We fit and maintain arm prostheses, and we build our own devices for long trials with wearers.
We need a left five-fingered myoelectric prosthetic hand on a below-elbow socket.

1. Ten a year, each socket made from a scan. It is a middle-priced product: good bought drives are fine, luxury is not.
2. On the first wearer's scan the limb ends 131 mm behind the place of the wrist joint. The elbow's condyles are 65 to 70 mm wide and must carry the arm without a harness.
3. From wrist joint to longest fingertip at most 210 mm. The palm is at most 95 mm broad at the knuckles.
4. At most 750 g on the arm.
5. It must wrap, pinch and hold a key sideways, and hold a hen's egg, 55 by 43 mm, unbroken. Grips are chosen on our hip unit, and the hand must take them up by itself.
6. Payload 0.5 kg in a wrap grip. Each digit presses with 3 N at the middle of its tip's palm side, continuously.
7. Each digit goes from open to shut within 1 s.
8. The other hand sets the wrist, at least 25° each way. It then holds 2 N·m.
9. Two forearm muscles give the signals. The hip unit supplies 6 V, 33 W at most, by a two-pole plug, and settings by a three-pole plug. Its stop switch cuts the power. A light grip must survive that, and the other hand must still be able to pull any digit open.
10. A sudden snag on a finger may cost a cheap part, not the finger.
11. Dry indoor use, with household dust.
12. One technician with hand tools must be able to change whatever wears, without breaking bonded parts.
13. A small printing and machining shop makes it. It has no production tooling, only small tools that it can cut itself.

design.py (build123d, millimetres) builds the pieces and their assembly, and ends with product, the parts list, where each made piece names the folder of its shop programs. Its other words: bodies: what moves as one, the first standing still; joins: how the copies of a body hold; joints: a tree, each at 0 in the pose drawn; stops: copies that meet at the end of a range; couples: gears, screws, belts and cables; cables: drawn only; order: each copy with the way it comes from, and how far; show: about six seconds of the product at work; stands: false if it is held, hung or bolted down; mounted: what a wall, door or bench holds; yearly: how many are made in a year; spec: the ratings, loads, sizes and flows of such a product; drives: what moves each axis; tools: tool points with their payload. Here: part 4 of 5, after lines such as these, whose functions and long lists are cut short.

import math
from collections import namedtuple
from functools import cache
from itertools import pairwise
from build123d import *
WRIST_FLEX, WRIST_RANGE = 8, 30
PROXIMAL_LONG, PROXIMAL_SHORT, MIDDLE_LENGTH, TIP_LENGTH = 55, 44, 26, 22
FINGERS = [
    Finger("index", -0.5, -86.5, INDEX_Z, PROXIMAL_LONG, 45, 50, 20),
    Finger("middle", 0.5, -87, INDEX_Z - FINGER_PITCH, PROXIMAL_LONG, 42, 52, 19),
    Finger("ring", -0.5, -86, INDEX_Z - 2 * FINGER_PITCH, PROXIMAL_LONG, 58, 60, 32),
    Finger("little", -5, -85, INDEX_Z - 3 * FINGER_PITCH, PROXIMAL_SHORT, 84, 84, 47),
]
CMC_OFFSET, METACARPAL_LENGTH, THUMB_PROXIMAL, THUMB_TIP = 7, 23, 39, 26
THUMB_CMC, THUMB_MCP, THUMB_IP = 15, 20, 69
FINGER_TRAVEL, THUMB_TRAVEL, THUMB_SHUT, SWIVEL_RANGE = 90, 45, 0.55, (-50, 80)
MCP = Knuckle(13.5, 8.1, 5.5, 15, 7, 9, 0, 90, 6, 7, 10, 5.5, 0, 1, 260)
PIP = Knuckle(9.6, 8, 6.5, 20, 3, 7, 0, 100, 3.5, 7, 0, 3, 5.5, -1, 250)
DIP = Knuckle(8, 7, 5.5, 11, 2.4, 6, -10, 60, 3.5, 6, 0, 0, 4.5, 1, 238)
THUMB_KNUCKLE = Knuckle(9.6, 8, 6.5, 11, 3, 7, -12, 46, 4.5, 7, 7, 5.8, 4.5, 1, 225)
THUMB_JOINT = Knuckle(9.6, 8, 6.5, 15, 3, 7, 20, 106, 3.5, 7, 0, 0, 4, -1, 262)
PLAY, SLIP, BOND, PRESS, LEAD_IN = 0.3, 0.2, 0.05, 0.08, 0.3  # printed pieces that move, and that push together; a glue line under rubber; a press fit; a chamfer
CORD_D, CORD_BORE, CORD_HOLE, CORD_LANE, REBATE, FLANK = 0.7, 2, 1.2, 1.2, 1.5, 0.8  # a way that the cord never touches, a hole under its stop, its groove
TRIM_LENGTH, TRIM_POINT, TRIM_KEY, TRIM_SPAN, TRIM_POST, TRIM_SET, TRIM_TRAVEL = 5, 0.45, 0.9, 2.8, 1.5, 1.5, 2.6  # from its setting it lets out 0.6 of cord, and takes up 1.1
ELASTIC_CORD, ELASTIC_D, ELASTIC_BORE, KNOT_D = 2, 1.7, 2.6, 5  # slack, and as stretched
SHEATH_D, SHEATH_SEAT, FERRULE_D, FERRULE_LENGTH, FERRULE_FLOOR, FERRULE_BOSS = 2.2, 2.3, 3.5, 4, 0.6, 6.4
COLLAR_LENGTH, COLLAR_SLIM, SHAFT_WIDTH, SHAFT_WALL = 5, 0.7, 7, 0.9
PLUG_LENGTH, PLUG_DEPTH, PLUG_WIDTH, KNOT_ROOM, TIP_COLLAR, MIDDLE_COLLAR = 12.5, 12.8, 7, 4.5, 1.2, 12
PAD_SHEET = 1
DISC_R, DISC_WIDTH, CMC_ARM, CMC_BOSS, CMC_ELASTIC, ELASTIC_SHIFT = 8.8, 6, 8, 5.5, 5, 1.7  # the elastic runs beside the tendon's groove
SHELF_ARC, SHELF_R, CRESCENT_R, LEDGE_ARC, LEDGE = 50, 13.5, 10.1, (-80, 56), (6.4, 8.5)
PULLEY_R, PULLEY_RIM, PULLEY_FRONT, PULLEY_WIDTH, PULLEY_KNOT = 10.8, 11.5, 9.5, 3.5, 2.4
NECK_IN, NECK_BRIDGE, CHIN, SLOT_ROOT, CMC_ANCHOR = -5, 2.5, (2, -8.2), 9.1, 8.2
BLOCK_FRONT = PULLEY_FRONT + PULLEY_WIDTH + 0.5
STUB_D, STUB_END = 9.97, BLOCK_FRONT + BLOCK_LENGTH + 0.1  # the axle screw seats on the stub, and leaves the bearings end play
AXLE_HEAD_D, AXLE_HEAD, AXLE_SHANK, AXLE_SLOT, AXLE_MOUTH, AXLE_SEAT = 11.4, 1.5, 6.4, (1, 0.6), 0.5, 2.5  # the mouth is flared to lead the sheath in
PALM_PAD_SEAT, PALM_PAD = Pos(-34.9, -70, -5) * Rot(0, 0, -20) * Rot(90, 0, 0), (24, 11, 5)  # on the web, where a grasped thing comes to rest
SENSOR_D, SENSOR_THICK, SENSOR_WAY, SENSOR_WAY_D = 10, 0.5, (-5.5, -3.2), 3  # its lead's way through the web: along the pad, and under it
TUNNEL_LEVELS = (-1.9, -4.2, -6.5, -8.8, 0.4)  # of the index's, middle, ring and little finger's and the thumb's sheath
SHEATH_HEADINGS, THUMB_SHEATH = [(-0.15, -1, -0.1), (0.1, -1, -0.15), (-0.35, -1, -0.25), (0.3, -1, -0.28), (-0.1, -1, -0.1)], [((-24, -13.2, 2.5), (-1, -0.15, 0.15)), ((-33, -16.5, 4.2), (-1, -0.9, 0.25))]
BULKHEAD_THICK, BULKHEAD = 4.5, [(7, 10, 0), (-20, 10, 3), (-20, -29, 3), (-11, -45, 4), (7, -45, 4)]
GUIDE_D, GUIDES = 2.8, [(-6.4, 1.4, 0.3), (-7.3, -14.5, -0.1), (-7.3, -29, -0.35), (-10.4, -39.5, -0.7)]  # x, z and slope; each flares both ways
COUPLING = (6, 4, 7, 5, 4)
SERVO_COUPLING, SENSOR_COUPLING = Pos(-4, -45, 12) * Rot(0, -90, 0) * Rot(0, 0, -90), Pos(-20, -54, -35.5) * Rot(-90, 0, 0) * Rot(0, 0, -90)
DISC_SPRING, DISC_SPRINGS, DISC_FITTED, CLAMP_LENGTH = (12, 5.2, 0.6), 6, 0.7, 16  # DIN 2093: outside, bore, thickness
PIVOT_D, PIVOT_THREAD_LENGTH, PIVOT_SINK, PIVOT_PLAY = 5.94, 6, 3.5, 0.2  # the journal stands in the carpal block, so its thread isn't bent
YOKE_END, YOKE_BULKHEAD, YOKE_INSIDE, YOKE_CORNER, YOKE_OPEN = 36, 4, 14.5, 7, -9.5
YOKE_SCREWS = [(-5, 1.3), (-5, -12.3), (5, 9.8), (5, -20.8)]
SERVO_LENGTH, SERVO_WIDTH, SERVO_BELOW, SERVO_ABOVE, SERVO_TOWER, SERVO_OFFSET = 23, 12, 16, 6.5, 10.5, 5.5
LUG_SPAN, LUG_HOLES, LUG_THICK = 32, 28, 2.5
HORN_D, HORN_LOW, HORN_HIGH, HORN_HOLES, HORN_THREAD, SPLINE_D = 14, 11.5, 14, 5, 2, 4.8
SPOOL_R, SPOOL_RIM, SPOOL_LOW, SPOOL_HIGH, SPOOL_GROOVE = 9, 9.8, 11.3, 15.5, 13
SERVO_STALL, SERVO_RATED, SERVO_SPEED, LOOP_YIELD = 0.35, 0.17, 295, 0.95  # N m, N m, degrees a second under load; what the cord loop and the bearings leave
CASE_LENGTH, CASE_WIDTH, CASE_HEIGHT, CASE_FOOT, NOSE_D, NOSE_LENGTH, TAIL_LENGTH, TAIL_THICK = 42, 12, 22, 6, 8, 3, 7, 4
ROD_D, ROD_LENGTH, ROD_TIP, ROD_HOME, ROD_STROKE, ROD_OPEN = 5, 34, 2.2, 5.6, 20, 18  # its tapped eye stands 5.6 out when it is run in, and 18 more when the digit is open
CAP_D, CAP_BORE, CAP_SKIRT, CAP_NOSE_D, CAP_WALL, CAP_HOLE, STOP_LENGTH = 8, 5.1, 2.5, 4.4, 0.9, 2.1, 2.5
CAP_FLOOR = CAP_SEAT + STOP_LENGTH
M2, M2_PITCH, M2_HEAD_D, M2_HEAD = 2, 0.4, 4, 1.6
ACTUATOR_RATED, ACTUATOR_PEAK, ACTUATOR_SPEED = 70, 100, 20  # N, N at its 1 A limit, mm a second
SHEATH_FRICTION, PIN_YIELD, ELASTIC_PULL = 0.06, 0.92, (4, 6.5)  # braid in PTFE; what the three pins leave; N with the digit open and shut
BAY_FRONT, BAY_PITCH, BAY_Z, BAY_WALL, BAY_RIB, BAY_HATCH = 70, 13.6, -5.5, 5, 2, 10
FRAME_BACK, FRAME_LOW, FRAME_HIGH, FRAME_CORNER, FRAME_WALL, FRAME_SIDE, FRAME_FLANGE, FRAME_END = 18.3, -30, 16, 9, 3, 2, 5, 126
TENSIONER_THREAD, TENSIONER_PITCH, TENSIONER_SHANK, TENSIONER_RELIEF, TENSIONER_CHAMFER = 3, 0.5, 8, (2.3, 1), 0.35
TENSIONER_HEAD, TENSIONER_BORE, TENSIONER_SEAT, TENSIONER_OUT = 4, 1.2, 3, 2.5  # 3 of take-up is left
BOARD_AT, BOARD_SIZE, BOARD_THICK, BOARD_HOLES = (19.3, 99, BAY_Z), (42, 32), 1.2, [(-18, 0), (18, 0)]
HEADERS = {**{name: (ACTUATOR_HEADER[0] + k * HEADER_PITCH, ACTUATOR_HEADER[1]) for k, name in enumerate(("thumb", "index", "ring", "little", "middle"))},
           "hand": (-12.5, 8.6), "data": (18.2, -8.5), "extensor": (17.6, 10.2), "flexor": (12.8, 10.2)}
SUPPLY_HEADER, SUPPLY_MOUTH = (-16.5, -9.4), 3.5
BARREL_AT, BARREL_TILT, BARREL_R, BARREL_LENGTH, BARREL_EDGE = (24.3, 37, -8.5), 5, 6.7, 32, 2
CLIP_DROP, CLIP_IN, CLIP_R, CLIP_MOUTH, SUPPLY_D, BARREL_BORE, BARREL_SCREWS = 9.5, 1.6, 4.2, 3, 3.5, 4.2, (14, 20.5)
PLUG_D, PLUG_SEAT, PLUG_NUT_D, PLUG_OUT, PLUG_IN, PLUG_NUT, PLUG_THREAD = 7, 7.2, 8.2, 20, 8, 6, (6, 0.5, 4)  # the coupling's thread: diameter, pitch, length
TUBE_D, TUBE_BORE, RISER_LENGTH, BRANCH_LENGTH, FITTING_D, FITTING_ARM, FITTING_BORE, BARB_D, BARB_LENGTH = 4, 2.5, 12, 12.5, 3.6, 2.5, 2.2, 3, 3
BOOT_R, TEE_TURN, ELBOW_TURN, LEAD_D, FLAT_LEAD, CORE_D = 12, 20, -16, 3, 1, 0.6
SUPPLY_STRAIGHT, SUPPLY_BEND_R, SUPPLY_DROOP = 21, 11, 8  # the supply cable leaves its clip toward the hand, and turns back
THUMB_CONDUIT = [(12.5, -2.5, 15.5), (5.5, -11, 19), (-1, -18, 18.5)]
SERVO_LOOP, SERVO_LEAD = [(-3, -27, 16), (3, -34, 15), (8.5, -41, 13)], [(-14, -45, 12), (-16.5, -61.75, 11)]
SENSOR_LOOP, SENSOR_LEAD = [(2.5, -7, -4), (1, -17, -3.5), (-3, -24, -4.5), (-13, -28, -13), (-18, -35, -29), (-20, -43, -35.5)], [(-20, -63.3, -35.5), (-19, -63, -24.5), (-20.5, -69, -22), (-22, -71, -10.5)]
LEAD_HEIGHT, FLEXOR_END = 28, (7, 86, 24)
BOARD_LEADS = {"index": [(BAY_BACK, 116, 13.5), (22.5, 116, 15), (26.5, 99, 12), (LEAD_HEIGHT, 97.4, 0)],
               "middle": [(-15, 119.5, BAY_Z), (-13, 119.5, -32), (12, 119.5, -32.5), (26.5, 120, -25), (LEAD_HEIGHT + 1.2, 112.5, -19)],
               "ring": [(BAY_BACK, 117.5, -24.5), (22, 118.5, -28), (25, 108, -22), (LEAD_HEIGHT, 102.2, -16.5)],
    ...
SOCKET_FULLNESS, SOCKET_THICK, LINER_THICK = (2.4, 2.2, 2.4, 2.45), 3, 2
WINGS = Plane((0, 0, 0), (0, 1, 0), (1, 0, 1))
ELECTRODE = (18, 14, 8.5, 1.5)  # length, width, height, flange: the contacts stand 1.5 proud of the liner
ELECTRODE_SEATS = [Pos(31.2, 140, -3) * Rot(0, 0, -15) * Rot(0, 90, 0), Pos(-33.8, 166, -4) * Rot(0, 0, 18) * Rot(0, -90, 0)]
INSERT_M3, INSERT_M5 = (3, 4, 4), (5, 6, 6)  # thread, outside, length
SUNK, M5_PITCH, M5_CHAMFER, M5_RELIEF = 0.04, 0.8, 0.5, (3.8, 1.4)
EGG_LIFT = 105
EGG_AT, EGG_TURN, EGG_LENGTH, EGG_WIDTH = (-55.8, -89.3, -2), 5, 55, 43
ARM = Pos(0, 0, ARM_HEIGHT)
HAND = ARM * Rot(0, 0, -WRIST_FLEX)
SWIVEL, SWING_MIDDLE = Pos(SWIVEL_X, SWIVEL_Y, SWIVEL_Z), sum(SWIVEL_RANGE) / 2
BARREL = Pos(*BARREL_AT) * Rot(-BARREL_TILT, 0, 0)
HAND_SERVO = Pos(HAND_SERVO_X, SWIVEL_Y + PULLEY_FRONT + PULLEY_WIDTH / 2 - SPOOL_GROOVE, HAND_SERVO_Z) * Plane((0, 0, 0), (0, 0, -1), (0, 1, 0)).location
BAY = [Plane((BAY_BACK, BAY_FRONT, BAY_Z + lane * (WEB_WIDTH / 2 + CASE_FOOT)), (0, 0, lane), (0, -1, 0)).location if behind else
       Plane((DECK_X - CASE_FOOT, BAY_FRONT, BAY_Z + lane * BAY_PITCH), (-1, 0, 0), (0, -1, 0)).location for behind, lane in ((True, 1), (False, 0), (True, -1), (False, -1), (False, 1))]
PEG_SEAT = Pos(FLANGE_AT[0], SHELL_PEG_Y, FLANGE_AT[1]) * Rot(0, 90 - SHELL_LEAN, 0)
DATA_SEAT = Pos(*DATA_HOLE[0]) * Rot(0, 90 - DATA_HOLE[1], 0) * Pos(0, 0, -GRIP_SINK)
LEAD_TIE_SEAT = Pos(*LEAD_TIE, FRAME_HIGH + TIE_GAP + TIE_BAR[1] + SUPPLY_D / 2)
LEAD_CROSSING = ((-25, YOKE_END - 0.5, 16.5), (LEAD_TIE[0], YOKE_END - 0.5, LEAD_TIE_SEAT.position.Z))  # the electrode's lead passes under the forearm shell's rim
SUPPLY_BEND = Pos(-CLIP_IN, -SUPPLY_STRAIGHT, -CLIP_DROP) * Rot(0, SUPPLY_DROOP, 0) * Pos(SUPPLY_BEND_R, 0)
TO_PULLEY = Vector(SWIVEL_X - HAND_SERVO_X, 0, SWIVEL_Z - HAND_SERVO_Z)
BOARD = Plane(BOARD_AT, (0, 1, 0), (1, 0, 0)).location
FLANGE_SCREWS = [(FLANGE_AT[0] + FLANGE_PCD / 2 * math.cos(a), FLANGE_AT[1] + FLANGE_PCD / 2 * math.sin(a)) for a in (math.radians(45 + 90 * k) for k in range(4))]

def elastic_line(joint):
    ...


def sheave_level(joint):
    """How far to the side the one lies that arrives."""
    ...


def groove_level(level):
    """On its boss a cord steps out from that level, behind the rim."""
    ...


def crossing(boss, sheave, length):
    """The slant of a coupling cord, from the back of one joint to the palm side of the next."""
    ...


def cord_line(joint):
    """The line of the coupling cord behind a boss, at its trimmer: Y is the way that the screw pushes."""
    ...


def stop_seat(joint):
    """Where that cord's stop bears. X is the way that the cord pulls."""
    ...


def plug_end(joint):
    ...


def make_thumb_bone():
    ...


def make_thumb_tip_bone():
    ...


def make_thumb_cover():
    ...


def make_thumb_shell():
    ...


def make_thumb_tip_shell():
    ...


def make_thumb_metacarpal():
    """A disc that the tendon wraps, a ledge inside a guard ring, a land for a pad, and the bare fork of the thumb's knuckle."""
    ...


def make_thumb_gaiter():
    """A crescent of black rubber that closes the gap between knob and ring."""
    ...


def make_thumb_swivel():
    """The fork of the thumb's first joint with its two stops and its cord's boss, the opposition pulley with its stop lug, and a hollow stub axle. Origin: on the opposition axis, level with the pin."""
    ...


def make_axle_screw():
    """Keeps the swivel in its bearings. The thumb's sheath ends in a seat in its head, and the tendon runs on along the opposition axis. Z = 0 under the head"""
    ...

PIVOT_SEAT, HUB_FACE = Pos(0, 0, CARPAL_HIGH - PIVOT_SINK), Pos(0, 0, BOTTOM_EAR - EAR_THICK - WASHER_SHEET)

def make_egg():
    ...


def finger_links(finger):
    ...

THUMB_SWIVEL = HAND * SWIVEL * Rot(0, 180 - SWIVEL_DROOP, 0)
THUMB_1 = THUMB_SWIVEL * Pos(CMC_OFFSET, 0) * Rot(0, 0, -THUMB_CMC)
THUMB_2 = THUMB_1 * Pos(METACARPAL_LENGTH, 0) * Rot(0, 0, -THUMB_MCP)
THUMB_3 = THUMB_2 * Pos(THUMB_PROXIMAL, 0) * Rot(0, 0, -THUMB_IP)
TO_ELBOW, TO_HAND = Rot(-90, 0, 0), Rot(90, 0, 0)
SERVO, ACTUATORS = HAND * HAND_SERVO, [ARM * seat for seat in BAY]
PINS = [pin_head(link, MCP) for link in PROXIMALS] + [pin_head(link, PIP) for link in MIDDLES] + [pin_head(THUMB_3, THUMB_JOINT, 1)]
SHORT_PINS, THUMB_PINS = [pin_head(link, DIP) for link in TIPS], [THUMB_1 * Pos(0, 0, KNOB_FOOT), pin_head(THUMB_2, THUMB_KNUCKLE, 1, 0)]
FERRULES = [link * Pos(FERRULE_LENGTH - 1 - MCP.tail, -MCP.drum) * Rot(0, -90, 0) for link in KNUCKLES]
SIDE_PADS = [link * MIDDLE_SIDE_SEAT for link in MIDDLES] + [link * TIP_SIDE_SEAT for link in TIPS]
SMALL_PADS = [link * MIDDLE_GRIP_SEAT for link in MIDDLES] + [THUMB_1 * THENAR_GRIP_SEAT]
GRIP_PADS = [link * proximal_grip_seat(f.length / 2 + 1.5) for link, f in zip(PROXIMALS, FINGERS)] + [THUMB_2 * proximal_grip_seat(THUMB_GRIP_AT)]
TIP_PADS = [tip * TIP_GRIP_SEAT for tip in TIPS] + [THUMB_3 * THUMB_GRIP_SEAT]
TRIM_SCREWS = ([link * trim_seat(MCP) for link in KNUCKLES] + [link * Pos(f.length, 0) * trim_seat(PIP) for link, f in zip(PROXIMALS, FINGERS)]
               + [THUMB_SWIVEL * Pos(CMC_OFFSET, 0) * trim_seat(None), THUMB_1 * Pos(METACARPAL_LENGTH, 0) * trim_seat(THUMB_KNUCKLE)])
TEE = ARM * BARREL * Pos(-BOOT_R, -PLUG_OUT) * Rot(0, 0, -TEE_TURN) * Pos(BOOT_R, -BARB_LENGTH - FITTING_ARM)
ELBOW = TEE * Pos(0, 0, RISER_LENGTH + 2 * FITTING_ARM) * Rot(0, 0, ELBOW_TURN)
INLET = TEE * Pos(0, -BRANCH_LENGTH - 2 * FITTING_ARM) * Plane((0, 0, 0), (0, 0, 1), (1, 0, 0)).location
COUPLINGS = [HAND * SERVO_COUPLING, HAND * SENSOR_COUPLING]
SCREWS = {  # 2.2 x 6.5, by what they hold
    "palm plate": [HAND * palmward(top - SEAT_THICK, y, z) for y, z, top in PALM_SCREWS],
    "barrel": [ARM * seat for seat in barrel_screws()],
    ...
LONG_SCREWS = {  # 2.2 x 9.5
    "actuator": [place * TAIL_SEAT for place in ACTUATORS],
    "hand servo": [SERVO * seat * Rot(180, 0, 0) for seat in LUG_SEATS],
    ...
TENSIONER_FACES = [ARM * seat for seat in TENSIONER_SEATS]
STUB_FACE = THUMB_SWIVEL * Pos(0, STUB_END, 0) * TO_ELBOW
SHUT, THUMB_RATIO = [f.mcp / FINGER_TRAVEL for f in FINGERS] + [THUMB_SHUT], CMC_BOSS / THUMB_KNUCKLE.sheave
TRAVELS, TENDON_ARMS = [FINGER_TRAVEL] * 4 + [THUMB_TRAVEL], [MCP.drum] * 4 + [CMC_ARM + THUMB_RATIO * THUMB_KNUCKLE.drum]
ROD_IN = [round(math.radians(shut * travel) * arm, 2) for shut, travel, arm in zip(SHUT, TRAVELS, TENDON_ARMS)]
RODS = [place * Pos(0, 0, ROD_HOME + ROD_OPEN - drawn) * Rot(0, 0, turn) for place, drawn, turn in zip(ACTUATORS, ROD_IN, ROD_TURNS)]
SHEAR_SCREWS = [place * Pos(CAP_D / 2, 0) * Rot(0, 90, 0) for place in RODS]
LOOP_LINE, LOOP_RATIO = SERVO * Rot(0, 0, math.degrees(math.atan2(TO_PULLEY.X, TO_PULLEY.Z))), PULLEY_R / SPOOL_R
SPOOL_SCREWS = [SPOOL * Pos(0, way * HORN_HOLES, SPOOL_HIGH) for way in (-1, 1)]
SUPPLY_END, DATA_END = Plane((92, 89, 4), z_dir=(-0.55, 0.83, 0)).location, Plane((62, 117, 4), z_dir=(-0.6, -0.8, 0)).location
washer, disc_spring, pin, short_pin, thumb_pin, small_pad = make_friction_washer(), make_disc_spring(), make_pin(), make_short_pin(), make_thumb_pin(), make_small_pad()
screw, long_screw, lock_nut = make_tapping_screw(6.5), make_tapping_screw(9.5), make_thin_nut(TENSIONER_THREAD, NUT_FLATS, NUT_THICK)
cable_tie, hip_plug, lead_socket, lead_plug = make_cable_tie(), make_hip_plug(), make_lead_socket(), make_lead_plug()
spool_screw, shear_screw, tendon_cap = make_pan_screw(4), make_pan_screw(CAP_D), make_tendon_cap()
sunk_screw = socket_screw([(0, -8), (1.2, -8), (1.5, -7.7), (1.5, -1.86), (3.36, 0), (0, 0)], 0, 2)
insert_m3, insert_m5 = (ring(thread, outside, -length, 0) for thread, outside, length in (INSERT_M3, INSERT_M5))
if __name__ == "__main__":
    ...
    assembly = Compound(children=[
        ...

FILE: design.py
        STUB_FACE * make_axle_screw(),  # Axle screw-1
        THUMB_SWIVEL * make_thumb_swivel(),  # Thumb swivel-1
        THUMB_1 * make_thumb_metacarpal(),  # Thumb metacarpal-1
        THUMB_1 * Pos(0, 0, -LEDGE[1] - PAD_SHEET) * make_thumb_gaiter(),  # Thumb gaiter-1
        THUMB_2 * make_thumb_bone(),  # Thumb bone-1
        THUMB_2 * make_thumb_shell(),  # Thumb shell-1
        THUMB_2 * Pos(THUMB_PROXIMAL, 0) * make_thumb_cover(),  # Thumb cover-1
        THUMB_3 * make_thumb_tip_bone(),  # Thumb tip bone-1
        THUMB_3 * make_thumb_tip_shell(),  # Thumb tip shell-1
        *[place * pin for place in PINS],  # Pin
        *[place * short_pin for place in SHORT_PINS],  # Short pin
        *[place * thumb_pin for place in THUMB_PINS],  # Thumb pin
        *[place * screw for places in SCREWS.values() for place in places],  # Screw
        *[place * long_screw for places in LONG_SCREWS.values() for place in places],  # Long screw
        *[place * spool_screw for place in SPOOL_SCREWS],  # Spool screw
        *[ARM * Pos(x, YOKE_END - YOKE_BULKHEAD + SUNK, z) * TO_HAND * sunk_screw for x, z in YOKE_SCREWS],  # Yoke screw
        *[ARM * Pos(x, FRAME_END + SOCKET_THICK - SUNK, z) * TO_ELBOW * sunk_screw for x, z in FLANGE_SCREWS],  # Socket screw
        *[ARM * Pos(x, YOKE_END, z) * TO_HAND * insert_m3 for x, z in YOKE_SCREWS],  # Insert M3
        *[ARM * Pos(x, FRAME_END, z) * TO_ELBOW * insert_m3 for x, z in FLANGE_SCREWS],  # Insert M3
        *[face * insert_m3 for face in TENSIONER_FACES],  # Insert M3
        *[place * insert_m5 for place in (HAND * PIVOT_SEAT, STUB_FACE)],  # Insert M5
        SUPPLY_END * hip_plug,  # Supply plug-1
        DATA_END * hip_plug,  # Data plug-1
        HAND * Pos(*EGG_AT) * Rot(0, 0, EGG_TURN) * make_egg(),  # Egg-1
    ])


# ================================================================ the product
def at(place, x=0, y=0, z=0):
    return [round(v, 3) for v in (place * Pos(x, y, z)).position]


def way(place, x=0, y=0, z=0):
    return [round(v, 4) for v in ((place * Pos(x, y, z)).position - place.position).normalized()]


def copies(name, count, first=1):
    return [f"{name}-{k}" for k in range(first, first + count)]


def screws(holding):
    kind, places = ("Screw", SCREWS) if holding in SCREWS else ("Long screw", LONG_SCREWS)
    names = list(places)
    return copies(kind, len(places[holding]), 1 + sum(len(places[name]) for name in names[:names.index(holding)]))


def finger_copies(k):
    """Bone, shell, cover, far pin and pads of each link of finger k."""
    n = k + 1
    bone, shell = (f"Proximal bone-{n}", f"Proximal shell-{n}") if FINGERS[k].length == PROXIMAL_LONG else ("Little bone-1", "Little shell-1")
    return ([bone, shell, f"PIP cover-{n}", f"Pin-{n + 4}", f"Grip pad-{n}", f"Trim screw-{n + 4}"],
            [f"Middle bone-{n}", f"Middle shell-{n}", f"DIP cover-{n}", f"Short pin-{n}", f"Side pad-{n}", f"Small pad-{n}"],
            [f"Tip bone-{n}", f"Tip shell-{n}", f"Side pad-{n + 4}", f"Tip pad-{n}"])


# A digit: its bodies and places from the base out, and its joints
Digit = namedtuple("Digit", "name bodies links joints kinds")
DIGITS = [Digit(f.name, ["hand", *(f"{f.name} {link}" for link in ("proximal", "middle", "tip"))], finger_links(f), [f"{f.name} {joint}" for joint in ("MCP", "PIP", "DIP")], (MCP, PIP, DIP))
          for f in FINGERS]
THUMB = Digit("thumb", ["thumb swivel", "thumb metacarpal", "thumb proximal", "thumb tip"], (THUMB_SWIVEL, THUMB_1, THUMB_2, THUMB_3), ["thumb CMC", "thumb MCP", "thumb IP"], (None, THUMB_KNUCKLE, THUMB_JOINT))

bodies = {
    "forearm": [],
    "hand": ["Palm frame-1", "Back cover-1", "Palm plate-1", "Palm pad-1", "Force sensor-1", "Thumb block-1", "Servo-1", "Wrist pivot-1", "Insert M5-1", "Wrist hub-1", "Clamp screw-1", "Clamp nut-1",
             *copies("Bearing outer", 2), *copies("Friction washer", 2), *copies("Disc spring", DISC_SPRINGS), *copies("Lead socket", 2), *copies("Lead plug", 2),
             *copies("Knuckle", 4), *copies("MCP cover", 4), *copies("Pin", 4), *copies("Ferrule", 4), *copies("Trim screw", 4),
             *screws("hand servo"), *screws("knuckle"), *screws("thumb block"), *screws("back cover"), *screws("palm plate")],
    **{body: link for k, digit in enumerate(DIGITS) for body, link in zip(digit.bodies[1:], finger_copies(k))},
    "thumb swivel": ["Thumb swivel-1", "Insert M5-2", "Axle screw-1", "Thumb pin-1", "Trim screw-9", *copies("Bearing inner", 2)],
    "thumb metacarpal": ["Thumb metacarpal-1", "Thumb gaiter-1", "Thumb pin-2", "Small pad-5", "Trim screw-10"],
    "thumb proximal": ["Thumb bone-1", "Thumb shell-1", "Thumb cover-1", "Pin-9", "Grip pad-5"],
    "thumb tip": ["Thumb tip bone-1", "Thumb tip shell-1", "Tip pad-5"],
    **{f"{digit.name} rod": [f"{name}-{k}" for name in ("Actuator rod", "Tendon cap", "Shear screw")] for k, digit in enumerate(DIGITS + [THUMB], 1)},
    "spool": ["Servo horn-1", "Spool-1", *copies("Spool screw", 2)],
    "egg": ["Egg-1"],
}

joins = [
    # The inserts are melted in on their knurls
    *([f"Insert M3-{k}", "Drive frame-1" if k < 9 else "Wrist yoke-1", "press"] for k in range(1, 14)), ["Insert M5-1", "Palm frame-1", "press"], ["Insert M5-2", "Thumb swivel-1", "press"],
    # Thread lock, which a screwdriver breaks when the part is set again or changed
    ["Wrist pivot-1", "Insert M5-1", "glue"], ["Clamp screw-1", "Clamp nut-1", "glue"], ["Axle screw-1", "Insert M5-2", "glue"], *([f"Spool screw-{k}", "Servo horn-1", "glue"] for k in (1, 2)),
    # Bush and bearings lie against a flange or web, and the screws' heads keep them there
    ["Wrist bush-1", "Wrist yoke-1", "press"], *([f"Bearing outer-{k}", "Thumb block-1", "press"] for k in (1, 2)),
    # The liner's glue is double-sided tape, which peels off
    *([f"Electrode-{k}", "Socket-1", "glue"] for k in (1, 2)), ["Liner-1", "Socket-1", "glue"], ["Elbow pad-1", "Socket-1", "glue"], *([f"{side} condyle pad-1", "Liner-1", "glue"] for side in ("Outer", "Inner")),
    ["Hand socket-1", "Plug barrel-1", "glue"], ["Lead socket-1", "Palm frame-1", "glue"], ["Lead socket-2", "Palm plate-1", "glue"], *([f"Lead plug-{k}", f"Lead socket-{k}", "press"] for k in (1, 2)),
    ["Tee-1", "Hand plug-1", "press"], ["Riser-1", "Tee-1", "press"], ["Elbow-1", "Riser-1", "press"], ["Branch-1", "Tee-1", "press"], ["Elbow-2", "Branch-1", "press"],
    ["Cable tie-1", "Drive frame-1", "tie"], ["Cable tie-2", "Plug barrel-1", "tie"], ["Cord grip-1", "Lower cover-1", "snap"],
    ["Force sensor-1", "Palm plate-1", "glue"], ["Palm pad-1", "Palm plate-1", "glue"],
    ["Thumb pin-1", "Thumb swivel-1", "press"], ["Thumb pin-2", "Thumb metacarpal-1", "press"], ["Thumb gaiter-1", "Thumb metacarpal-1", "glue"], ["Small pad-5", "Thumb metacarpal-1", "glue"],
    *([f"{name}-{k}", f"Knuckle-{k}", how] for name, how in (("MCP cover", "glue"), ("Ferrule", "glue"), ("Pin", "press")) for k in range(1, 5)),
]
# The pads are wear parts on contact adhesive: a tip's pad peels off and gives up the elastic's knot, and a finger's grip pad the stop of its second coupling cord.
for body in [body for digit in DIGITS for body in digit.bodies[1:]] + THUMB.bodies[2:]:
    link_bone, link_shell, *fitted = bodies[body]
    joins.append([link_shell, link_bone, "glue"])
    joins += [[copy, link_shell if "pad" in copy else link_bone, "press" if "pin" in copy.lower() else "glue"] for copy in fitted if "screw" not in copy]


def run(body, place, *points):
    return [[body, at(place, *point)] for point in points]


def aimed(body, place, heading, *points):
    """Points at which a cable's way is fixed, by a bore or a groove."""
    return [[body, at(place, *point), way(place, *heading)] for point in points]


def cable(d, finish, *runs):
    """A cord or lead through its points, each with the way that it runs there."""
    points = [point for part in runs for point in part]
    steps = [(Vector(b[1]) - Vector(a[1])).normalized() for a, b in zip(points, points[1:])]
    ways = [(a + b).normalized() for a, b in zip(steps[:1] + steps, steps + steps[-1:])]
    return {"d": d, "finish": finish, "through": [(point + [[round(v, 3) for v in heading]])[:3] for point, heading in zip(points, ways)]}


def sheath_way(k):
    """From the tensioner, through the wrist's axis, to the ferrule in a knuckle or to the thumb's axle."""
    head = TENSIONER_FACES[k] * Pos(0, 0, TENSIONER_OUT + TENSIONER_HEAD)
    points = aimed("forearm", head, (0, 0, 1), (0, 0, -TENSIONER_SEAT), (0, 0, 0)) + aimed("hand", HAND, SHEATH_HEADINGS[k], (0, 0, TUNNEL_LEVELS[k]))
    if k == len(FINGERS):
        points += [point for place, heading in THUMB_SHEATH for point in aimed("hand", HAND, heading, place)]
        return points + aimed("thumb swivel", STUB_FACE, (0, 0, -1), (0, 0, AXLE_HEAD), (0, 0, AXLE_HEAD - AXLE_SEAT))
    (x, z, slope), bulkhead = GUIDES[k], HAND_SERVO.position.Y + LUG_THICK + BULKHEAD_THICK / 2
    return points + aimed("hand", HAND, (0, -1, slope), (x, bulkhead, z)) + aimed("hand", FERRULES[k], (0, 0, -1), (0, 0, FERRULE_LENGTH), (0, 0, FERRULE_FLOOR))


def tendon_yield(k):
    """What is left of the rod's pull after all the bends of its sheath, and the digit's pins."""
    headings = []
    for (_, start, leaving), (_, end, arriving) in pairwise(cable(SHEATH_D, None, sheath_way(k))["through"]):
        stretch = Edge.make_spline([Vector(start), Vector(end)], [Vector(leaving), Vector(arriving)])
        headings += [stretch % (n / 12) for n in range(13)]
    return PIN_YIELD * math.exp(-SHEATH_FRICTION * sum(math.radians(a.get_angle(b)) for a, b in pairwise(headings)))


joints = [
    {"name": "wrist", "type": "hinge", "on": "forearm", "moves": "hand", "at": at(ARM), "axis": [0, 0, -1], "range": [-WRIST_RANGE - WRIST_FLEX, WRIST_RANGE - WRIST_FLEX], "holds_by": ["Friction washer-2", "Wrist yoke-1"]},
    {"name": "thumb opposition", "type": "hinge", "on": "hand", "moves": "thumb swivel", "at": at(THUMB_SWIVEL, y=BLOCK_FRONT), "axis": way(HAND, y=1), "range": list(SWIVEL_RANGE)},
    # The spool turns only as far as its servo's 270 degrees
    {"name": "spool", "type": "hinge", "on": "hand", "moves": "spool", "at": at(SERVO, z=SERVO_TOWER), "axis": way(SERVO, z=1)},
    {"name": "egg", "type": "slide", "on": "hand", "moves": "egg", "at": at(HAND, *EGG_AT), "axis": [0, 0, 1], "range": [0, EGG_LIFT], "loose": True, "after": {"index MCP": -20, "middle MCP": -20, "thumb CMC": -12}},
]
# A knock on the thumb slips the servo's clutch at 0.4 N m, 44 N in the cord, and ends on the swivel's lug. The servo sets the thumb's plane, and the tendon presses in that plane.
# In a key grip the thumb is swung out to its stop, and its tip comes down on the index's flank with 8 N: that force passes 5 from the axis, on the side that the stop bears.
couples = [{"follows": "spool", "drive": "thumb opposition", "ratio": round(LOOP_RATIO, 3), "cable": True}]
drives = [{"joint": "thumb opposition", "by": ["Servo-1", "Servo horn-1"], "rated": round(SERVO_RATED * LOOP_RATIO * LOOP_YIELD, 3), "peak": round(SERVO_STALL * LOOP_RATIO * LOOP_YIELD, 3), "speed": int(SERVO_SPEED / LOOP_RATIO), "brake": False}]
# A tendon turns a digit's first bone. Two crossed cords, each from a boss on one link to a sheave two links on, curl the other joints in step with it.
# An elastic over the digit's back keeps all three taut and opens it; its greatest pull is taken off the ratings.
# Without current the actuators' friction keeps the grip, and 4 N at a tip pulls a digit open, so the wearer can always get free. Under current it gives way at 10 to 14 N.
for k, (digit, shut, travel, arm) in enumerate(zip(DIGITS + [THUMB], SHUT, TRAVELS, TENDON_ARMS)):
    first, second, third = digit.kinds
    curl = (first.boss if first else CMC_BOSS) / second.sheave
    ratios, rod_name = (1, curl, curl * second.boss / third.sheave), f"{digit.name} rod"
    for j, (name, ratio) in enumerate(zip(digit.joints, ratios)):
        joints.append({"name": name, "type": "hinge", "on": digit.bodies[j], "moves": digit.bodies[j + 1], "at": at(digit.links[j + 1]), "axis": way(digit.links[j + 1], z=-1),
                       "range": [round(-shut * travel * ratio, 2), round((1 - shut) * travel * ratio, 2)]})
        if j:
            couples.append({"follows": name, "drive": digit.joints[0], "ratio": round(ratio, 4), "cable": True})
    joints.append({"name": rod_name, "type": "slide", "on": "forearm", "moves": rod_name, "at": at(ACTUATORS[k]), "axis": way(ACTUATORS[k], z=-1),
                   "range": [round(ROD_OPEN - ROD_STROKE - ROD_IN[k], 2), round(ROD_OPEN - ROD_IN[k], 2)]})
    couples.append({"follows": rod_name, "drive": digit.joints[0], "ratio": round(math.radians(arm), 4), "cable": True})
    opening = ELASTIC_PULL[1] * sum(ratio * (elastic_line(joint) if joint else CMC_ELASTIC) for joint, ratio in zip(digit.kinds, ratios))
    rated, peak = (round((pull * tendon_yield(k) * arm - opening) / 1000, 2) for pull in (ACTUATOR_RATED, ACTUATOR_PEAK))
    drives.append({"joint": digit.joints[0], "by": [f"Actuator-{k + 1}", f"Actuator rod-{k + 1}"], "rated": rated, "peak": peak, "speed": int(math.degrees(ACTUATOR_SPEED / arm)), "brake": False})


def wrapped(body, place, radius, start, end, level=0):
    """A cord on a drum, boss or pulley, from one angle to another."""
    steps = math.ceil(abs(end - start) / 35)
    places = [place * Rot(0, 0, start + (end - start) * k / steps) * Pos(radius, 0, level) for k in range(steps + 1)]
    return [[body, at(point), way(point, y=end - start)] for point in places]


def pivot_of(digit, k):
    """The place of joint k on the link before it, and how far that joint stands bent."""
    pin = digit.links[k].inverse() * digit.links[k + 1]
    return digit.links[k] * Pos(pin.position), -pin.orientation.Z


def on_tongue(digit, k, radius, slant, level):
    """A cord's end: round the palm side of the tongue of joint k, to its stop."""
    body, link = digit.bodies[k + 1], digit.links[k + 1]
    return wrapped(body, link, radius, 270 - slant + pivot_of(digit, k)[1], 360, level) + aimed(body, link, (0, 1, 0), (radius, 1.5, level))


def tendon_end(digit):
    """A finger's tendon leaves its ferrule on the drum's tangent. The thumb's rolls round the first joint's disc, and ends on the second's drum."""
    if digit is not THUMB:
        return on_tongue(digit, 0, MCP.drum, 0, 0)
    slant = math.degrees(math.asin((CMC_ARM - THUMB_KNUCKLE.drum) / METACARPAL_LENGTH))
    return (aimed("thumb swivel", THUMB_SWIVEL, (0, -1, 0), (0, STUB_END - AXLE_SHANK, 0)) + wrapped("thumb swivel", pivot_of(THUMB, 0)[0], CMC_ARM, 180, 270 + slant - THUMB_CMC)
            + aimed("thumb metacarpal", THUMB_1 * Rot(0, 0, slant), (1, 0, 0), (METACARPAL_LENGTH / 2, -CMC_ARM, 0)) + on_tongue(THUMB, 1, THUMB_KNUCKLE.drum, -slant, 0))


def coupling_cord(digit, k):
    """From its stop behind the boss of joint k, over the trimmer and that boss, and across the bone to the sheave of the next joint."""
    near, far, (pin, turn) = digit.kinds[k], digit.kinds[k + 1], pivot_of(digit, k)
    body, line = digit.bodies[k], pin * cord_line(near)
    _, boss, level = cord_line(near).position
    slant = crossing(boss, far.sheave, (digit.links[k + 2].position - pin.position).length)
    return (aimed(body, pin * stop_seat(near), (1, 0, 0), (0, 0, 0)) + aimed(body, line, (1, 0, 0), (0, TRIM_SET, 0), (TRIM_SPAN + 1, 0, 0)) + wrapped(body, pin, boss, 90, 90 - turn - slant, groove_level(level))
            + on_tongue(digit, k + 1, far.sheave, slant, sheave_level(far)))

def elastic_way(digit):
    """Over the backs of the joints, from the knot in the base to the knot in the tip."""
    points = []
    for k, joint in enumerate(digit.kinds):
        (pin, turn), link, body = pivot_of(digit, k), digit.links[k + 1], digit.bodies[k + 1]
        if joint is None:
            points += run(digit.bodies[0], digit.links[0], *((x, CMC_ELASTIC + 0.5, ELASTIC_SHIFT) for x in (NECK_IN - 1, 0))) + run(body, link, (0, CMC_ELASTIC + PLAY, ELASTIC_SHIFT))
            continue
        line = elastic_line(joint)
        points += run(digit.bodies[k], pin, (1 - joint.tail + 2 * (joint is MCP), line + PLAY, 0)) + wrapped(digit.bodies[k], pin, line, 90, 90 - turn) + run(body, link, (joint.radius + PLAY, line + PLAY, 0))
    return points + run(body, link, (plug_end(joint) + 1, PLUG_DEPTH / 2 - SHAFT_WALL - ELASTIC_BORE / 2, 0))


def round_corner(place, coming, going):
    """A core round the corner of a fitting."""
    return aimed("forearm", place, coming, Vector(coming) * -3.4 * CORE_D) + aimed("forearm", place, going, Vector(going) * 3.4 * CORE_D)


def from_plug(beside):
    """A core from the hand plug's contacts through its boot."""
    return aimed("forearm", ARM * BARREL * beside, (0, -1, 0), (0, PLUG_THREAD[2] / 2 - PLUG_OUT, 0), (0, -PLUG_OUT, 0)) + aimed("forearm", TEE * beside, (0, -1, 0), (0, FITTING_ARM + BARB_LENGTH, 0))


def servo_core(colour, shift):
    """A core of the hand lead, up the riser, and by a loop of slack to the servo's coupling."""
    beside = Pos(shift, 0, 0)
    return cable(CORE_D, colour, from_plug(beside), round_corner(TEE * beside, (0, -1, 0), (0, 0, 1)), round_corner(ELBOW * beside, (0, 0, 1), (0, -1, 0)), aimed("forearm", ELBOW * beside, (0, -1, 0), (0, -6, 0)),
                 run("hand", HAND * beside, *THUMB_CONDUIT, *SERVO_LOOP), aimed("hand", COUPLINGS[0], (0, 0, 1), (shift, 0, -COUPLING[2])))


def sensor_core(colour, shift):
    """A core of the hand lead, along the branch, in to the wrist's axis, and by a loop of slack to the sensor's coupling."""
    above, below = Pos(0, 0, shift), Pos(shift, 0, 0)
    return cable(CORE_D, colour, from_plug(Pos(shift, 0, -CORE_D)), round_corner(INLET * below, (0, 1, 0), (0, 0, -1)), aimed("forearm", INLET * below, (0, 0, -1), (0, 0, -FITTING_ARM - BARB_LENGTH)),
                 run("hand", HAND * above, *SENSOR_LOOP), aimed("hand", COUPLINGS[1], (0, 0, -1), (shift, 0, COUPLING[3])))


def laid(d, body, place, *corners):
    """A lead's way, straight from corner to corner, and round each at three and a half times its thickness."""
    corners = [Vector(corner) for corner in corners]
    points = aimed(body, place, corners[1] - corners[0], corners[0])
    for before, corner, after in zip(corners, corners[1:], corners[2:]):
        coming, going = (corner - before).normalized(), (after - corner).normalized()
        reach = 3.5 * d * math.tan(math.radians(coming.get_angle(going)) / 2)
        middle = corner + (going - coming).normalized() * (math.hypot(3.5 * d, reach) - 3.5 * d)
        points += aimed(body, place, coming, corner - coming * reach) + aimed(body, place, coming + going, middle) + aimed(body, place, going, corner + going * reach)
    return points + aimed(body, place, corners[-1] - corners[-2], corners[-1])


def bent(d, finish, *route):
    return cable(d, finish, laid(d, *route))


def to_header(name, finish, start):
    """A flat lead from its start, over the board, and down into its plug."""
    top, foot = ((BOARD * Pos(*HEADERS[name], height)).position for height in (LEAD_HEIGHT - BOARD_AT[0], BOARD_THICK))
    return bent(FLAT_LEAD, finish, "forearm", ARM, start.position, *BOARD_LEADS[name], top, foot)


# Sheaths of close-wound steel with a PTFE lining; tendons and cords of braided Vectran, 600 N; braided elastic. Knots and crimped stops are left out
# The tendons are wound on nothing: one that goes slack bows in its rod's lane, held by its cap, and is drawn straight again.
cables = []
for k, digit in enumerate(DIGITS + [THUMB]):
    cables.append(cable(SHEATH_D, "stainless steel", sheath_way(k)))
    cables.append(cable(CORD_D, "yellow cord", aimed(f"{digit.name} rod", RODS[k], (0, 0, 1), (0, 0, CAP_FLOOR)), sheath_way(k), tendon_end(digit)))
    cables += [cable(CORD_D, "yellow cord", coupling_cord(digit, j)) for j in (0, 1)]
    cables.append(cable(ELASTIC_D, "black rubber", elastic_way(digit)))
# The opposition cord: a knot in its middle lies in the swivel's pulley, and both ends are drawn tight round the spool's cleat
for side in (-1, 1):
    tangent = side * math.degrees(math.acos((PULLEY_R - SPOOL_R) / TO_PULLEY.length))
    cables.append(cable(CORD_D, "yellow cord", wrapped("spool", LOOP_LINE, SPOOL_R, -SWING_MIDDLE * LOOP_RATIO, tangent, SPOOL_GROOVE),
                        wrapped("thumb swivel", LOOP_LINE * Pos(-TO_PULLEY.length, 0), PULLEY_R, tangent, side * 180 - SWING_MIDDLE, SPOOL_GROOVE)))

# Supply: the hip unit (7.4 V pack with its protection, fuse, latching stop switch, 6 V 8 A regulator) is a cabinet of its own; the stop switch cuts this rail.
#   6 V, 5.2 A at most, since the thumb isn't swung while its actuator pulls: supply cable (4 x 0.25 mm2), J1 (two 3 A contacts a pole), 6.3 A fuse.
#   Actuators 1 to 5 (index, middle, ring, little, thumb): 1 A each, by their own 1.1 A resettable fuses, 2 A plugs and leads (26 AWG). The third core is a serial bus.
#     Each has its driver, potentiometer, current limit and thermometer inside, and reports them. It stops at the force that is asked; up to 45 N it then draws nothing.
#   Opposition servo, 1.1 A stalled: a 0.75 A resettable fuse, the five-core hand lead (28 AWG, 1.4 A), the barrel's plug, a coupling in the hand. It returns by a shunt of its own (110 mV stalled), and is rested once it has arrived.
#   5 V, 40 mA, from the board's regulator, which limits at 0.25 A: controller, both electrodes, and by the hand lead and a second coupling the palm's force sensor.
#   Electrodes: two analogue inputs, by their own screened leads. Release button, grip choice and thresholds are set at the hip unit: two wires of the data cable, through 10k each.
#   Nothing that is worn has a way to the mains: the hip unit has no port, its pack is charged out of it, and the controller is programmed on pads under the forearm shell.
cables += [to_header(digit.name, "orange plastic", seat * Pos(CASE_HEIGHT - CASE_FOOT - CASE_WIDTH / 2, 0, -CASE_LENGTH)) for digit, seat in zip(DIGITS + [THUMB], BAY)]
cables += [
    cable(SUPPLY_D, "black rubber", aimed("forearm", SUPPLY_END, (0, 0, -1), (0, 0, 0)), run("forearm", ARM, (101, 72, -94), (99, 65, -72), (89, 57, -51), (70, 45, -36), (55, 30, -27)),
          wrapped("forearm", ARM * BARREL * SUPPLY_BEND, SUPPLY_BEND_R, 325, 180), aimed("forearm", ARM * BARREL, (0, 1, 0), *((-CLIP_IN, y, -CLIP_DROP) for y in (0, BARREL_LENGTH + 3)))),
    cable(FLAT_LEAD, "red plastic", aimed("forearm", ARM * BARREL, (0, 1, 0.6), (-CLIP_IN, BARREL_LENGTH + 3, -CLIP_DROP)),
          aimed("forearm", ARM * BOARD, (1, 0, 0), *((SUPPLY_HEADER[0] - u, SUPPLY_HEADER[1], BOARD_THICK + FLAT_LEAD) for u in (SUPPLY_MOUTH - 1, 0)))),
    cable(LEAD_D, "black rubber", aimed("forearm", ARM * BARREL, (0, 1, 0), (0, PLUG_IN, 0), (0, BARREL_LENGTH, 0))), to_header("hand", "black plastic", BARREL * Pos(0, BARREL_LENGTH)),
    # This tube ends free under the back cover, and slides there as the wrist turns
    cable(TUBE_D, "black rubber", aimed("forearm", ELBOW, (0, -1, 0), (0, -FITTING_ARM, 0)), run("hand", HAND, *THUMB_CONDUIT)),
    servo_core("brown plastic", -CORE_D), servo_core("red plastic", 0), servo_core("orange plastic", CORE_D), sensor_core("white plastic", -CORE_D / 2), sensor_core("blue plastic", CORE_D / 2),
    bent(FLAT_LEAD, "orange plastic", "hand", HAND, (SERVO_COUPLING * Pos(0, 0, COUPLING[3])).position, *SERVO_LEAD, (HAND_SERVO * Pos(SERVO_OFFSET - SERVO_LENGTH / 2, 0, 4 - SERVO_BELOW)).position),
    bent(CORE_D, "white plastic", "hand", HAND, (SENSOR_COUPLING * Pos(0, 0, -COUPLING[2])).position, *SENSOR_LEAD, *((PALM_PAD_SEAT * Pos(0, y, z)).position for y, z in (SENSOR_WAY, (1 - SENSOR_D / 2, -SENSOR_THICK / 2)))),
    to_header("extensor", "black plastic", ELECTRODE_SEATS[0] * Pos(0, -ELECTRODE[0] / 2 - ELECTRODE[3], 0.5)),
    cable(LEAD_D, "black rubber", run("forearm", ARM * ELECTRODE_SEATS[1], (0, 0, 2.5)), run("forearm", ARM, (-38, 157, 6), (-31.5, 142, 14.5), (-29, 120, 16.5), (-28, 97, 17), (-27, 74, 14.5)),
          laid(LEAD_D, "forearm", ARM, (-26, 56, 14.5), *LEAD_CROSSING, (LEAD_TIE_SEAT * Pos(0, 3)).position), run("forearm", ARM, (2, 64, 22.5), FLEXOR_END)), to_header("flexor", "black plastic", Pos(*FLEXOR_END)),
    cable(LEAD_D, "black rubber", aimed("forearm", DATA_END, (0, 0, -1), (0, 0, 0)),
          run("forearm", ARM, (85, 136, -102), (92, 151, -88), (82, 163, -70), (58, 172, -55), (40, 169, -50), (28, 156, -48)), laid(LEAD_D, "forearm", ARM * DATA_SEAT, (0, 22, 12.5), (0, 0, 11.5), (0, 0, -2))), to_header("data", "black plastic", DATA_SEAT * Pos(0, 0, -2)),
]


def put(names, place, x=0, y=0, z=0, travel=30):
    return {"put": [names] if isinstance(names, str) else list(names), "from": way(place, x, y, z), "travel": travel}


def steered(name, place, *moves):
    return {"put": [name], "path": [at(Rot(*place.orientation), *move) for move in moves]}


def driven(names, places, travel=12):
    return [put(name, place, z=1, travel=travel) for name, place in zip(names, places)]


def fastened(holding):
    return driven(screws(holding), (SCREWS | LONG_SCREWS)[holding])


def stuck(copy):
    kind, number = copy.split("-")
    return put(copy, {"Grip pad": GRIP_PADS, "Side pad": SIDE_PADS, "Small pad": SMALL_PADS, "Tip pad": TIP_PADS}[kind][int(number) - 1], x=0.5 * (kind == "Tip pad"), z=1, travel=8)


def trimmed(number):
    return put(f"Trim screw-{number}", TRIM_SCREWS[number - 1], z=1, travel=16)


def link_group(body, link, shell_from):
    """Bone, cover, shell and pads of one link, put together aside."""
    link_bone, link_shell, *fitted = bodies[body]
    return {"group": body, "steps": [{"put": [link_bone]}, *(put(copy, link, x=1, travel=40) for copy in fitted if "cover" in copy), put(link_shell, link, x=shell_from, travel=70),
                                     *(stuck(copy) for copy in fitted if "pad" in copy and "Tip" not in copy)]}


# Each digit is strung on the bench, as it is put together. A coupling cord is drawn in through its stop's pocket; its far stop, and the tendon's, are laid in their tongues before these are pinned.
# Then come sheath and elastic, whose knots lie open behind the knuckle and in the tip's well; the tip's pad closes that well, and the set screws trim the joints. A worn cord is changed in the same way.
order = []
for k, digit in enumerate(DIGITS):
    order += [link_group(body, link, 1) for body, link in zip(digit.bodies[1:], digit.links[1:])]
    steps = [{"put": [f"Knuckle-{k + 1}"]}, put(f"MCP cover-{k + 1}", digit.links[0], x=1, travel=35), put(f"Ferrule-{k + 1}", FERRULES[k], z=1, travel=15)]
    for j, hinge_pin in enumerate((f"Pin-{k + 1}", f"Pin-{k + 5}", f"Short pin-{k + 1}")):
        steps += [put("@" + digit.bodies[j + 1], digit.links[j + 1] * Rot(0, 0, pivot_of(digit, j)[1] / 2), x=1, travel=22), put(hinge_pin, digit.links[0], z=-1, travel=20)]
    order.append({"group": digit.name, "steps": steps + [stuck(f"Tip pad-{k + 1}"), trimmed(k + 1), trimmed(k + 5)]})
order += [
    link_group("thumb proximal", THUMB_2, -1), link_group("thumb tip", THUMB_3, 1),
    {"group": "swivel", "steps": [{"put": ["Thumb swivel-1"]}, put("Insert M5-2", HAND, y=1, travel=10)]},
    {"group": "thumb", "steps": [
        {"put": ["Thumb block-1"]}, put(["Bearing outer-1", "Bearing inner-1"], HAND, y=-1, travel=10), put(["Bearing outer-2", "Bearing inner-2"], HAND, y=1, travel=10),
        put("@swivel", HAND, y=-1, travel=15), put("Axle screw-1", HAND, y=1, travel=12), put("Thumb metacarpal-1", THUMB_1, x=1, travel=25), put("Thumb pin-1", THUMB_1, z=1, travel=22),
        put("Thumb gaiter-1", THUMB_1, z=-1, travel=10), stuck("Small pad-5"), put("@thumb proximal", THUMB_2, x=1, travel=20), put("Thumb pin-2", THUMB_2, z=1, travel=20),
        put("@thumb tip", THUMB_3, x=1, travel=20), put("Pin-9", THUMB_3, z=1, travel=20), stuck("Tip pad-5"), trimmed(9), trimmed(10)]},
    {"group": "opposition drive", "steps": [{"put": ["Servo-1", "Servo horn-1"]}, put("Spool-1", SERVO, z=1, travel=10), put(copies("Spool screw", 2), SERVO, z=1, travel=10)]},
    {"group": "palm", "steps": [{"put": ["Palm plate-1"]}, *driven(["Force sensor-1", "Palm pad-1"], 2 * [HAND * PALM_PAD_SEAT]), put("Lead socket-2", HAND, x=1, travel=10), put("Lead plug-2", COUPLINGS[1], z=1, travel=4.5)]},
    # The hand stays without its covers until it is in its yoke: the sheaths are led through guides and tunnel in plain sight.
    {"group": "hand", "steps": [
        {"put": ["Palm frame-1"]}, put("Insert M5-1", HAND, z=1, travel=12), put("Clamp nut-1", HAND, y=1, travel=22),
        put("@opposition drive", HAND, x=-1, travel=40), *fastened("hand servo"),
        *(put("@" + digit.name, HAND, y=-1, travel=20) for digit in DIGITS), *fastened("knuckle"),
        put("@thumb", HAND, z=1, travel=50), *fastened("thumb block"), put("Lead socket-1", HAND, z=1, travel=10), put("Lead plug-1", COUPLINGS[0], z=1, travel=5)]},
    {"group": "yoke", "steps": [{"put": ["Wrist yoke-1"]}, put(copies("Insert M3", 5, 9), ARM, y=-1, travel=7), put("Wrist bush-1", ARM, z=1, travel=12)]},
    {"group": "hub", "steps": [{"put": ["Wrist hub-1"]}, put("Friction washer-2", HAND, z=1, travel=15), *(put(copy, HAND, z=-1, travel=15) for copy in copies("Disc spring", DISC_SPRINGS))]},
    # The cores are drawn through the fittings before these are pushed together, and get their housings afterwards.
    {"group": "conduit", "steps": [{"put": ["Hand plug-1"]}, put("Tee-1", TEE, y=-1, travel=5), put("Riser-1", TEE, z=1, travel=5), put("Elbow-1", TEE, z=1, travel=5),
                                   put("Branch-1", TEE, y=-1, travel=5), put("Elbow-2", TEE, y=-1, travel=5)]},
    {"put": ["Drive frame-1"]}, put(copies("Insert M3", 4), ARM, y=-1, travel=10), put(copies("Insert M3", 4, 5), ARM, y=1, travel=10),
    put("Plug barrel-1", ARM, x=1), *fastened("barrel"), put("Hand socket-1", BARREL, y=-1, travel=10),
    put("@yoke", ARM, y=-1), put(copies("Yoke screw", 4), ARM, y=-1, travel=12),
    *(step for k in range(1, 6) for step in ({"group": f"tensioner {k}", "steps": [{"put": [f"Tensioner-{k}"]}, put(f"Lock nut-{k}", ARM, y=1, travel=11)]}, put(f"@tensioner {k}", ARM, y=-1, travel=10))),
    # The index's actuator goes in rod first, under the shell's posts, and is swung down.
    {"put": ["Actuator-1", "Actuator rod-1"], "turn": {"at": at(ACTUATORS[0], CASE_FOOT, 0, BAY_WALL - 1), "axis": [1, 0, 0], "angle": 25}, "path": [[0, 9, 7], [0, 0, 30]]},
    *(put([f"Actuator-{k}", f"Actuator rod-{k}"], ACTUATORS[k - 1], x=1) for k in range(2, 6)), *fastened("actuator"),
    put("Board-1", ARM, x=1), *fastened("board"), {"put": copies("Cable tie", 2), "in_place": "tied"},
    # The upper friction washer is laid on the yoke's ear, and the hand slides in over it.
    put("Friction washer-1", ARM, y=-1, travel=40), put("@hand", ARM, y=-1, travel=40), put("Wrist pivot-1", ARM, z=1, travel=20), put("@hub", ARM, z=-1, travel=15), put("Clamp screw-1", ARM, z=-1, travel=25),
    # With its digit folded, each tendon's tail is passed through tensioner and cap, and is drawn out of its lane to get its stop. Then the cap goes on its rod.
    *(step for k, place in enumerate(ACTUATORS, 1) for step in (steered(f"Tendon cap-{k}", place, (0, 0, CAP_SKIRT + ROD_TIP + 1.8), (30, 0, 0)), put(f"Shear screw-{k}", SHEAR_SCREWS[k - 1], z=1, travel=12))),
    steered("@conduit", BARREL, (0, -4.5, 0), (25, 0, 0)),
    steered("Back cover-1", HAND, (8, 0, 0), (60, -6, 0)), *fastened("back cover"),
    steered("@palm", HAND, (-11, 0, 0), (0, 4, -12), (8, 12, -4), (-30, 50, -28)), *fastened("palm plate"),
    put("Socket-1", ARM, y=1), put(copies("Socket screw", 4), ARM, y=1, travel=15), put("Liner-1", ARM, y=1, travel=120), put("Elbow pad-1", ARM, y=1, travel=60), *driven(copies("Electrode", 2), ELECTRODE_SEATS),
    put("Outer condyle pad-1", WINGS.location, z=-1, travel=20), put("Inner condyle pad-1", WINGS.location, z=1, travel=20),
    steered("Lower cover-1", ARM, (-3.5, 0, -6), (-1, 0, -5), (-4, 0, -8), (-40, 0, -60)), *fastened("lower cover"), put("Cord grip-1", DATA_SEAT, z=1, travel=8),
    put("Forearm shell-1", PEG_SEAT, z=1, travel=60), *fastened("forearm shell"),
    put(["Supply plug-1", "Data plug-1"], ARM, z=1, travel=10), put("Egg-1", ARM, z=1, travel=60),
]


def made(name, material, finish):
    return {name: {"folder": name.lower().replace(" ", "_"), "material": material, "finish": finish}}


def grasp(fingers, thumb, **others):
    return {**{f"{f.name} MCP": round(share * FINGER_TRAVEL - f.mcp, 1) for f, share in zip(FINGERS, fingers)}, "thumb CMC": round((thumb - THUMB_SHUT) * THUMB_TRAVEL, 1),
            **{name.replace("_", " "): value for name, value in others.items()}}


WHITE, CREAM, BLACK = "#f2f4f6 plastic", "#eeead6 plastic", "black plastic"
SERVO_NAME = "micro servo 6 V 1.1 A, 0.35 N m, 270 degrees, metal gears, slip clutch 0.4 N m, with round aluminium horn"
ACTUATOR_NAME = "micro linear servo actuator 6 V 1 A, 70 N, 20 mm stroke, lead screw that runs back at 45 N, serial bus"
pieces = {}
for names, material, finish in (
        (("Proximal shell", "Little shell", "Middle shell", "Tip shell", "Thumb shell", "Thumb tip shell", "Forearm shell", "Plug barrel", "Spool"), "PA12", WHITE),
        (("Back cover",), "PA12", "#f3f3ec plastic"),
        (("Palm frame", "Palm plate", "Thumb block", "Thumb swivel", "Thumb metacarpal", "Wrist yoke", "Drive frame"), "PA12", CREAM),
        (("Knuckle", "Proximal bone", "Little bone", "Middle bone", "Tip bone", "Thumb bone", "Thumb tip bone", "Lower cover"), "PA12", BLACK),
        (("Socket",), "PA12", "#747c7c plastic"),
        (("MCP cover", "PIP cover", "DIP cover", "Thumb cover", "Thumb gaiter"), "rubber NBR", "black rubber"),
        (("Friction washer",), "phenolic laminate", "#d9c9a0 plastic"), (("Wrist hub", "Tendon cap"), "aluminium 6061-T6", "aluminium"),
        (("Side pad", "Grip pad", "Tip pad", "Small pad", "Palm pad"), "rubber NBR", "#c9c2c0 rubber"),
        (("Wrist pivot",), "aluminium 7075-T6", "#d8641e anodised aluminium"), (("Wrist bush",), "acetal (POM)", CREAM),
        (("Pin", "Short pin", "Thumb pin", "Axle screw"), "stainless steel 303", "stainless steel"), (("Tensioner",), "brass C360", "brass"), (("Board",), "FR4", "green")):
    for name in names:
        pieces |= made(name, material, finish)
for name, length in (("Wrist pivot", PIVOT_THREAD_LENGTH), ("Axle screw", AXLE_SHANK)):
    pieces[name]["threads"] = [{"male": True, "d": INSERT_M5[0], "pitch": M5_PITCH, "from": [0, 0, -M5_RELIEF[1]], "to": [0, 0, -length]}]
pieces["Tensioner"]["threads"] = [{"male": True, "d": TENSIONER_THREAD, "pitch": TENSIONER_PITCH, "from": [0, 0, -TENSIONER_RELIEF[1]], "to": [0, 0, -TENSIONER_SHANK]}]
PLUG_SCREW = {"d": PLUG_THREAD[0], "pitch": PLUG_THREAD[1], "from": [0, 0, PLUG_OUT - PLUG_NUT], "to": [0, 0, PLUG_OUT - PLUG_NUT + PLUG_THREAD[2]]}
pieces |= {
    "Actuator": {"bought": ACTUATOR_NAME, "finish": BLACK, "material": "PA6-GF30", "grams": 22},
    "Actuator rod": {"bought": ACTUATOR_NAME, "finish": "aluminium", "material": "aluminium 6061-T6", "grams": 2,
                     "threads": [{"male": False, "d": M2, "pitch": M2_PITCH, "from": [ROD_D / 2, 0, 0], "to": [-ROD_D / 2, 0, 0]}]},
    "Shear screw": {"bought": "nylon pan head screw M2 x 8", "finish": WHITE, "material": "PA6", "threads": [{"male": True, "d": M2, "pitch": M2_PITCH, "from": [0, 0, 0], "to": [0, 0, -CAP_D]}]},
    "Trim screw": {"bought": "socket set screw M2 x 5, oval point", "finish": "stainless steel", "material": "stainless steel 304",
                   "threads": [{"male": True, "d": M2, "pitch": -M2_PITCH, "from": [0, 0, 0], "to": [0, 0, -TRIM_LENGTH]}]},
    "Ferrule": {"bought": "ferrule for 2.2 mm cable sheath", "finish": "brass", "material": "brass C360"},
    "Disc spring": {"bought": "disc spring DIN 2093 12 x 5.2 x 0.6, 0.95 free", "finish": "stainless steel", "material": "stainless spring steel 301"},
    "Clamp screw": {"bought": "ISO7380 M5x16"}, "Clamp nut": {"bought": "ISO4035 M5"},
    "Servo": {"bought": SERVO_NAME, "finish": BLACK, "material": "ABS", "grams": 11.7},
    "Servo horn": {"bought": SERVO_NAME, "finish": "aluminium", "material": "aluminium 6061-T6", "grams": 1.8,
                   "threads": [{"male": False, "d": HORN_THREAD, "pitch": M2_PITCH, "from": [0, y, HORN_HIGH], "to": [0, y, HORN_LOW]} for y in (-HORN_HOLES, HORN_HOLES)]},
    "Electrode": {"bought": "active EMG electrode 5 V, 18 x 14 x 9", "finish": "dark grey plastic", "material": "ABS", "grams": 4},
    "Force sensor": {"bought": "force sensor, resistive, 10 mm, 5 V, 0.2 to 20 N", "finish": BLACK, "material": "PET", "grams": 0.2},
    "Liner": {"bought": "neoprene arm liner, 2 mm, trimmed, with peelable double-sided tape", "finish": "black rubber", "material": "rubber CR"},
    "Elbow pad": {"bought": "self-adhesive silicone gel pad, 3 mm", "finish": "#c47e70 rubber", "material": "silicone"},
    **{f"{side} condyle pad": {"bought": "firm EVA orthotic pad, skived", "finish": "black rubber", "material": "foam"} for side in ("Outer", "Inner")},
    "Hand socket": {"bought": "round cable socket 7 mm, keyed, five poles, 2 A", "finish": BLACK, "material": "PA6", "grams": 2, "threads": [{"male": True, **PLUG_SCREW}]},
    "Hand plug": {"bought": "round cable plug 7 mm with boot, keyed, five poles, 2 A", "finish": BLACK, "material": "PA6", "grams": 1, "threads": [{"male": False, **PLUG_SCREW}]},
    **{f"Lead {half}": {"bought": f"wire-to-wire {half}, keyed, three poles, 2 A", "finish": WHITE, "material": "PA6"} for half in ("socket", "plug")},
    "Tee": {"bought": "barbed tee for 4 mm tube", "finish": WHITE, "material": "PA6"},
    "Elbow": {"bought": "barbed elbow for 4 mm tube", "finish": WHITE, "material": "PA6"},
    **{name: {"bought": f"polyurethane tube 4 x 2.5, {length} long", "finish": BLACK, "material": "TPU"} for name, length in (("Riser", RISER_LENGTH), ("Branch", BRANCH_LENGTH))},
    "Supply plug": {"bought": "keyed cable plug, two poles, 7 A", "finish": BLACK, "material": "PVC", "grams": 4},
    "Data plug": {"bought": "keyed cable plug, three poles, 0.5 A", "finish": BLACK, "material": "PVC", "grams": 4},
    "Cable tie": {"bought": "cable tie 2.5 mm", "finish": BLACK, "material": "PA6"},
    "Cord grip": {"bought": "strain-relief bush for 3 mm cable, 6.4 hole", "finish": BLACK, "material": "PA6"},
    **{name: {"bought": "ball bearing 6700, 10 x 15 x 4", "finish": "stainless steel", "material": "stainless steel 420", "grams": grams} for name, grams in (("Bearing inner", 0.6), ("Bearing outer", 1.3))},
    "Screw": {"bought": "TAPPING 2.2x6.5"}, "Long screw": {"bought": "TAPPING 2.2x9.5", "finish": "blackened steel"}, "Spool screw": {"bought": "ISO7045 M2x4"}, "Lock nut": {"bought": "ISO4035 M3"},
    "Yoke screw": {"bought": "ISO10642 M3x8"}, "Socket screw": {"bought": "ISO10642 M3x8"}, "Insert M3": {"bought": "INSERT M3x4"}, "Insert M5": {"bought": "INSERT M5x6"},
    "Egg": {"bought": "hen's egg", "finish": "#d97f3c matt", "material": "egg", "grams": 60, "prop": True},
}
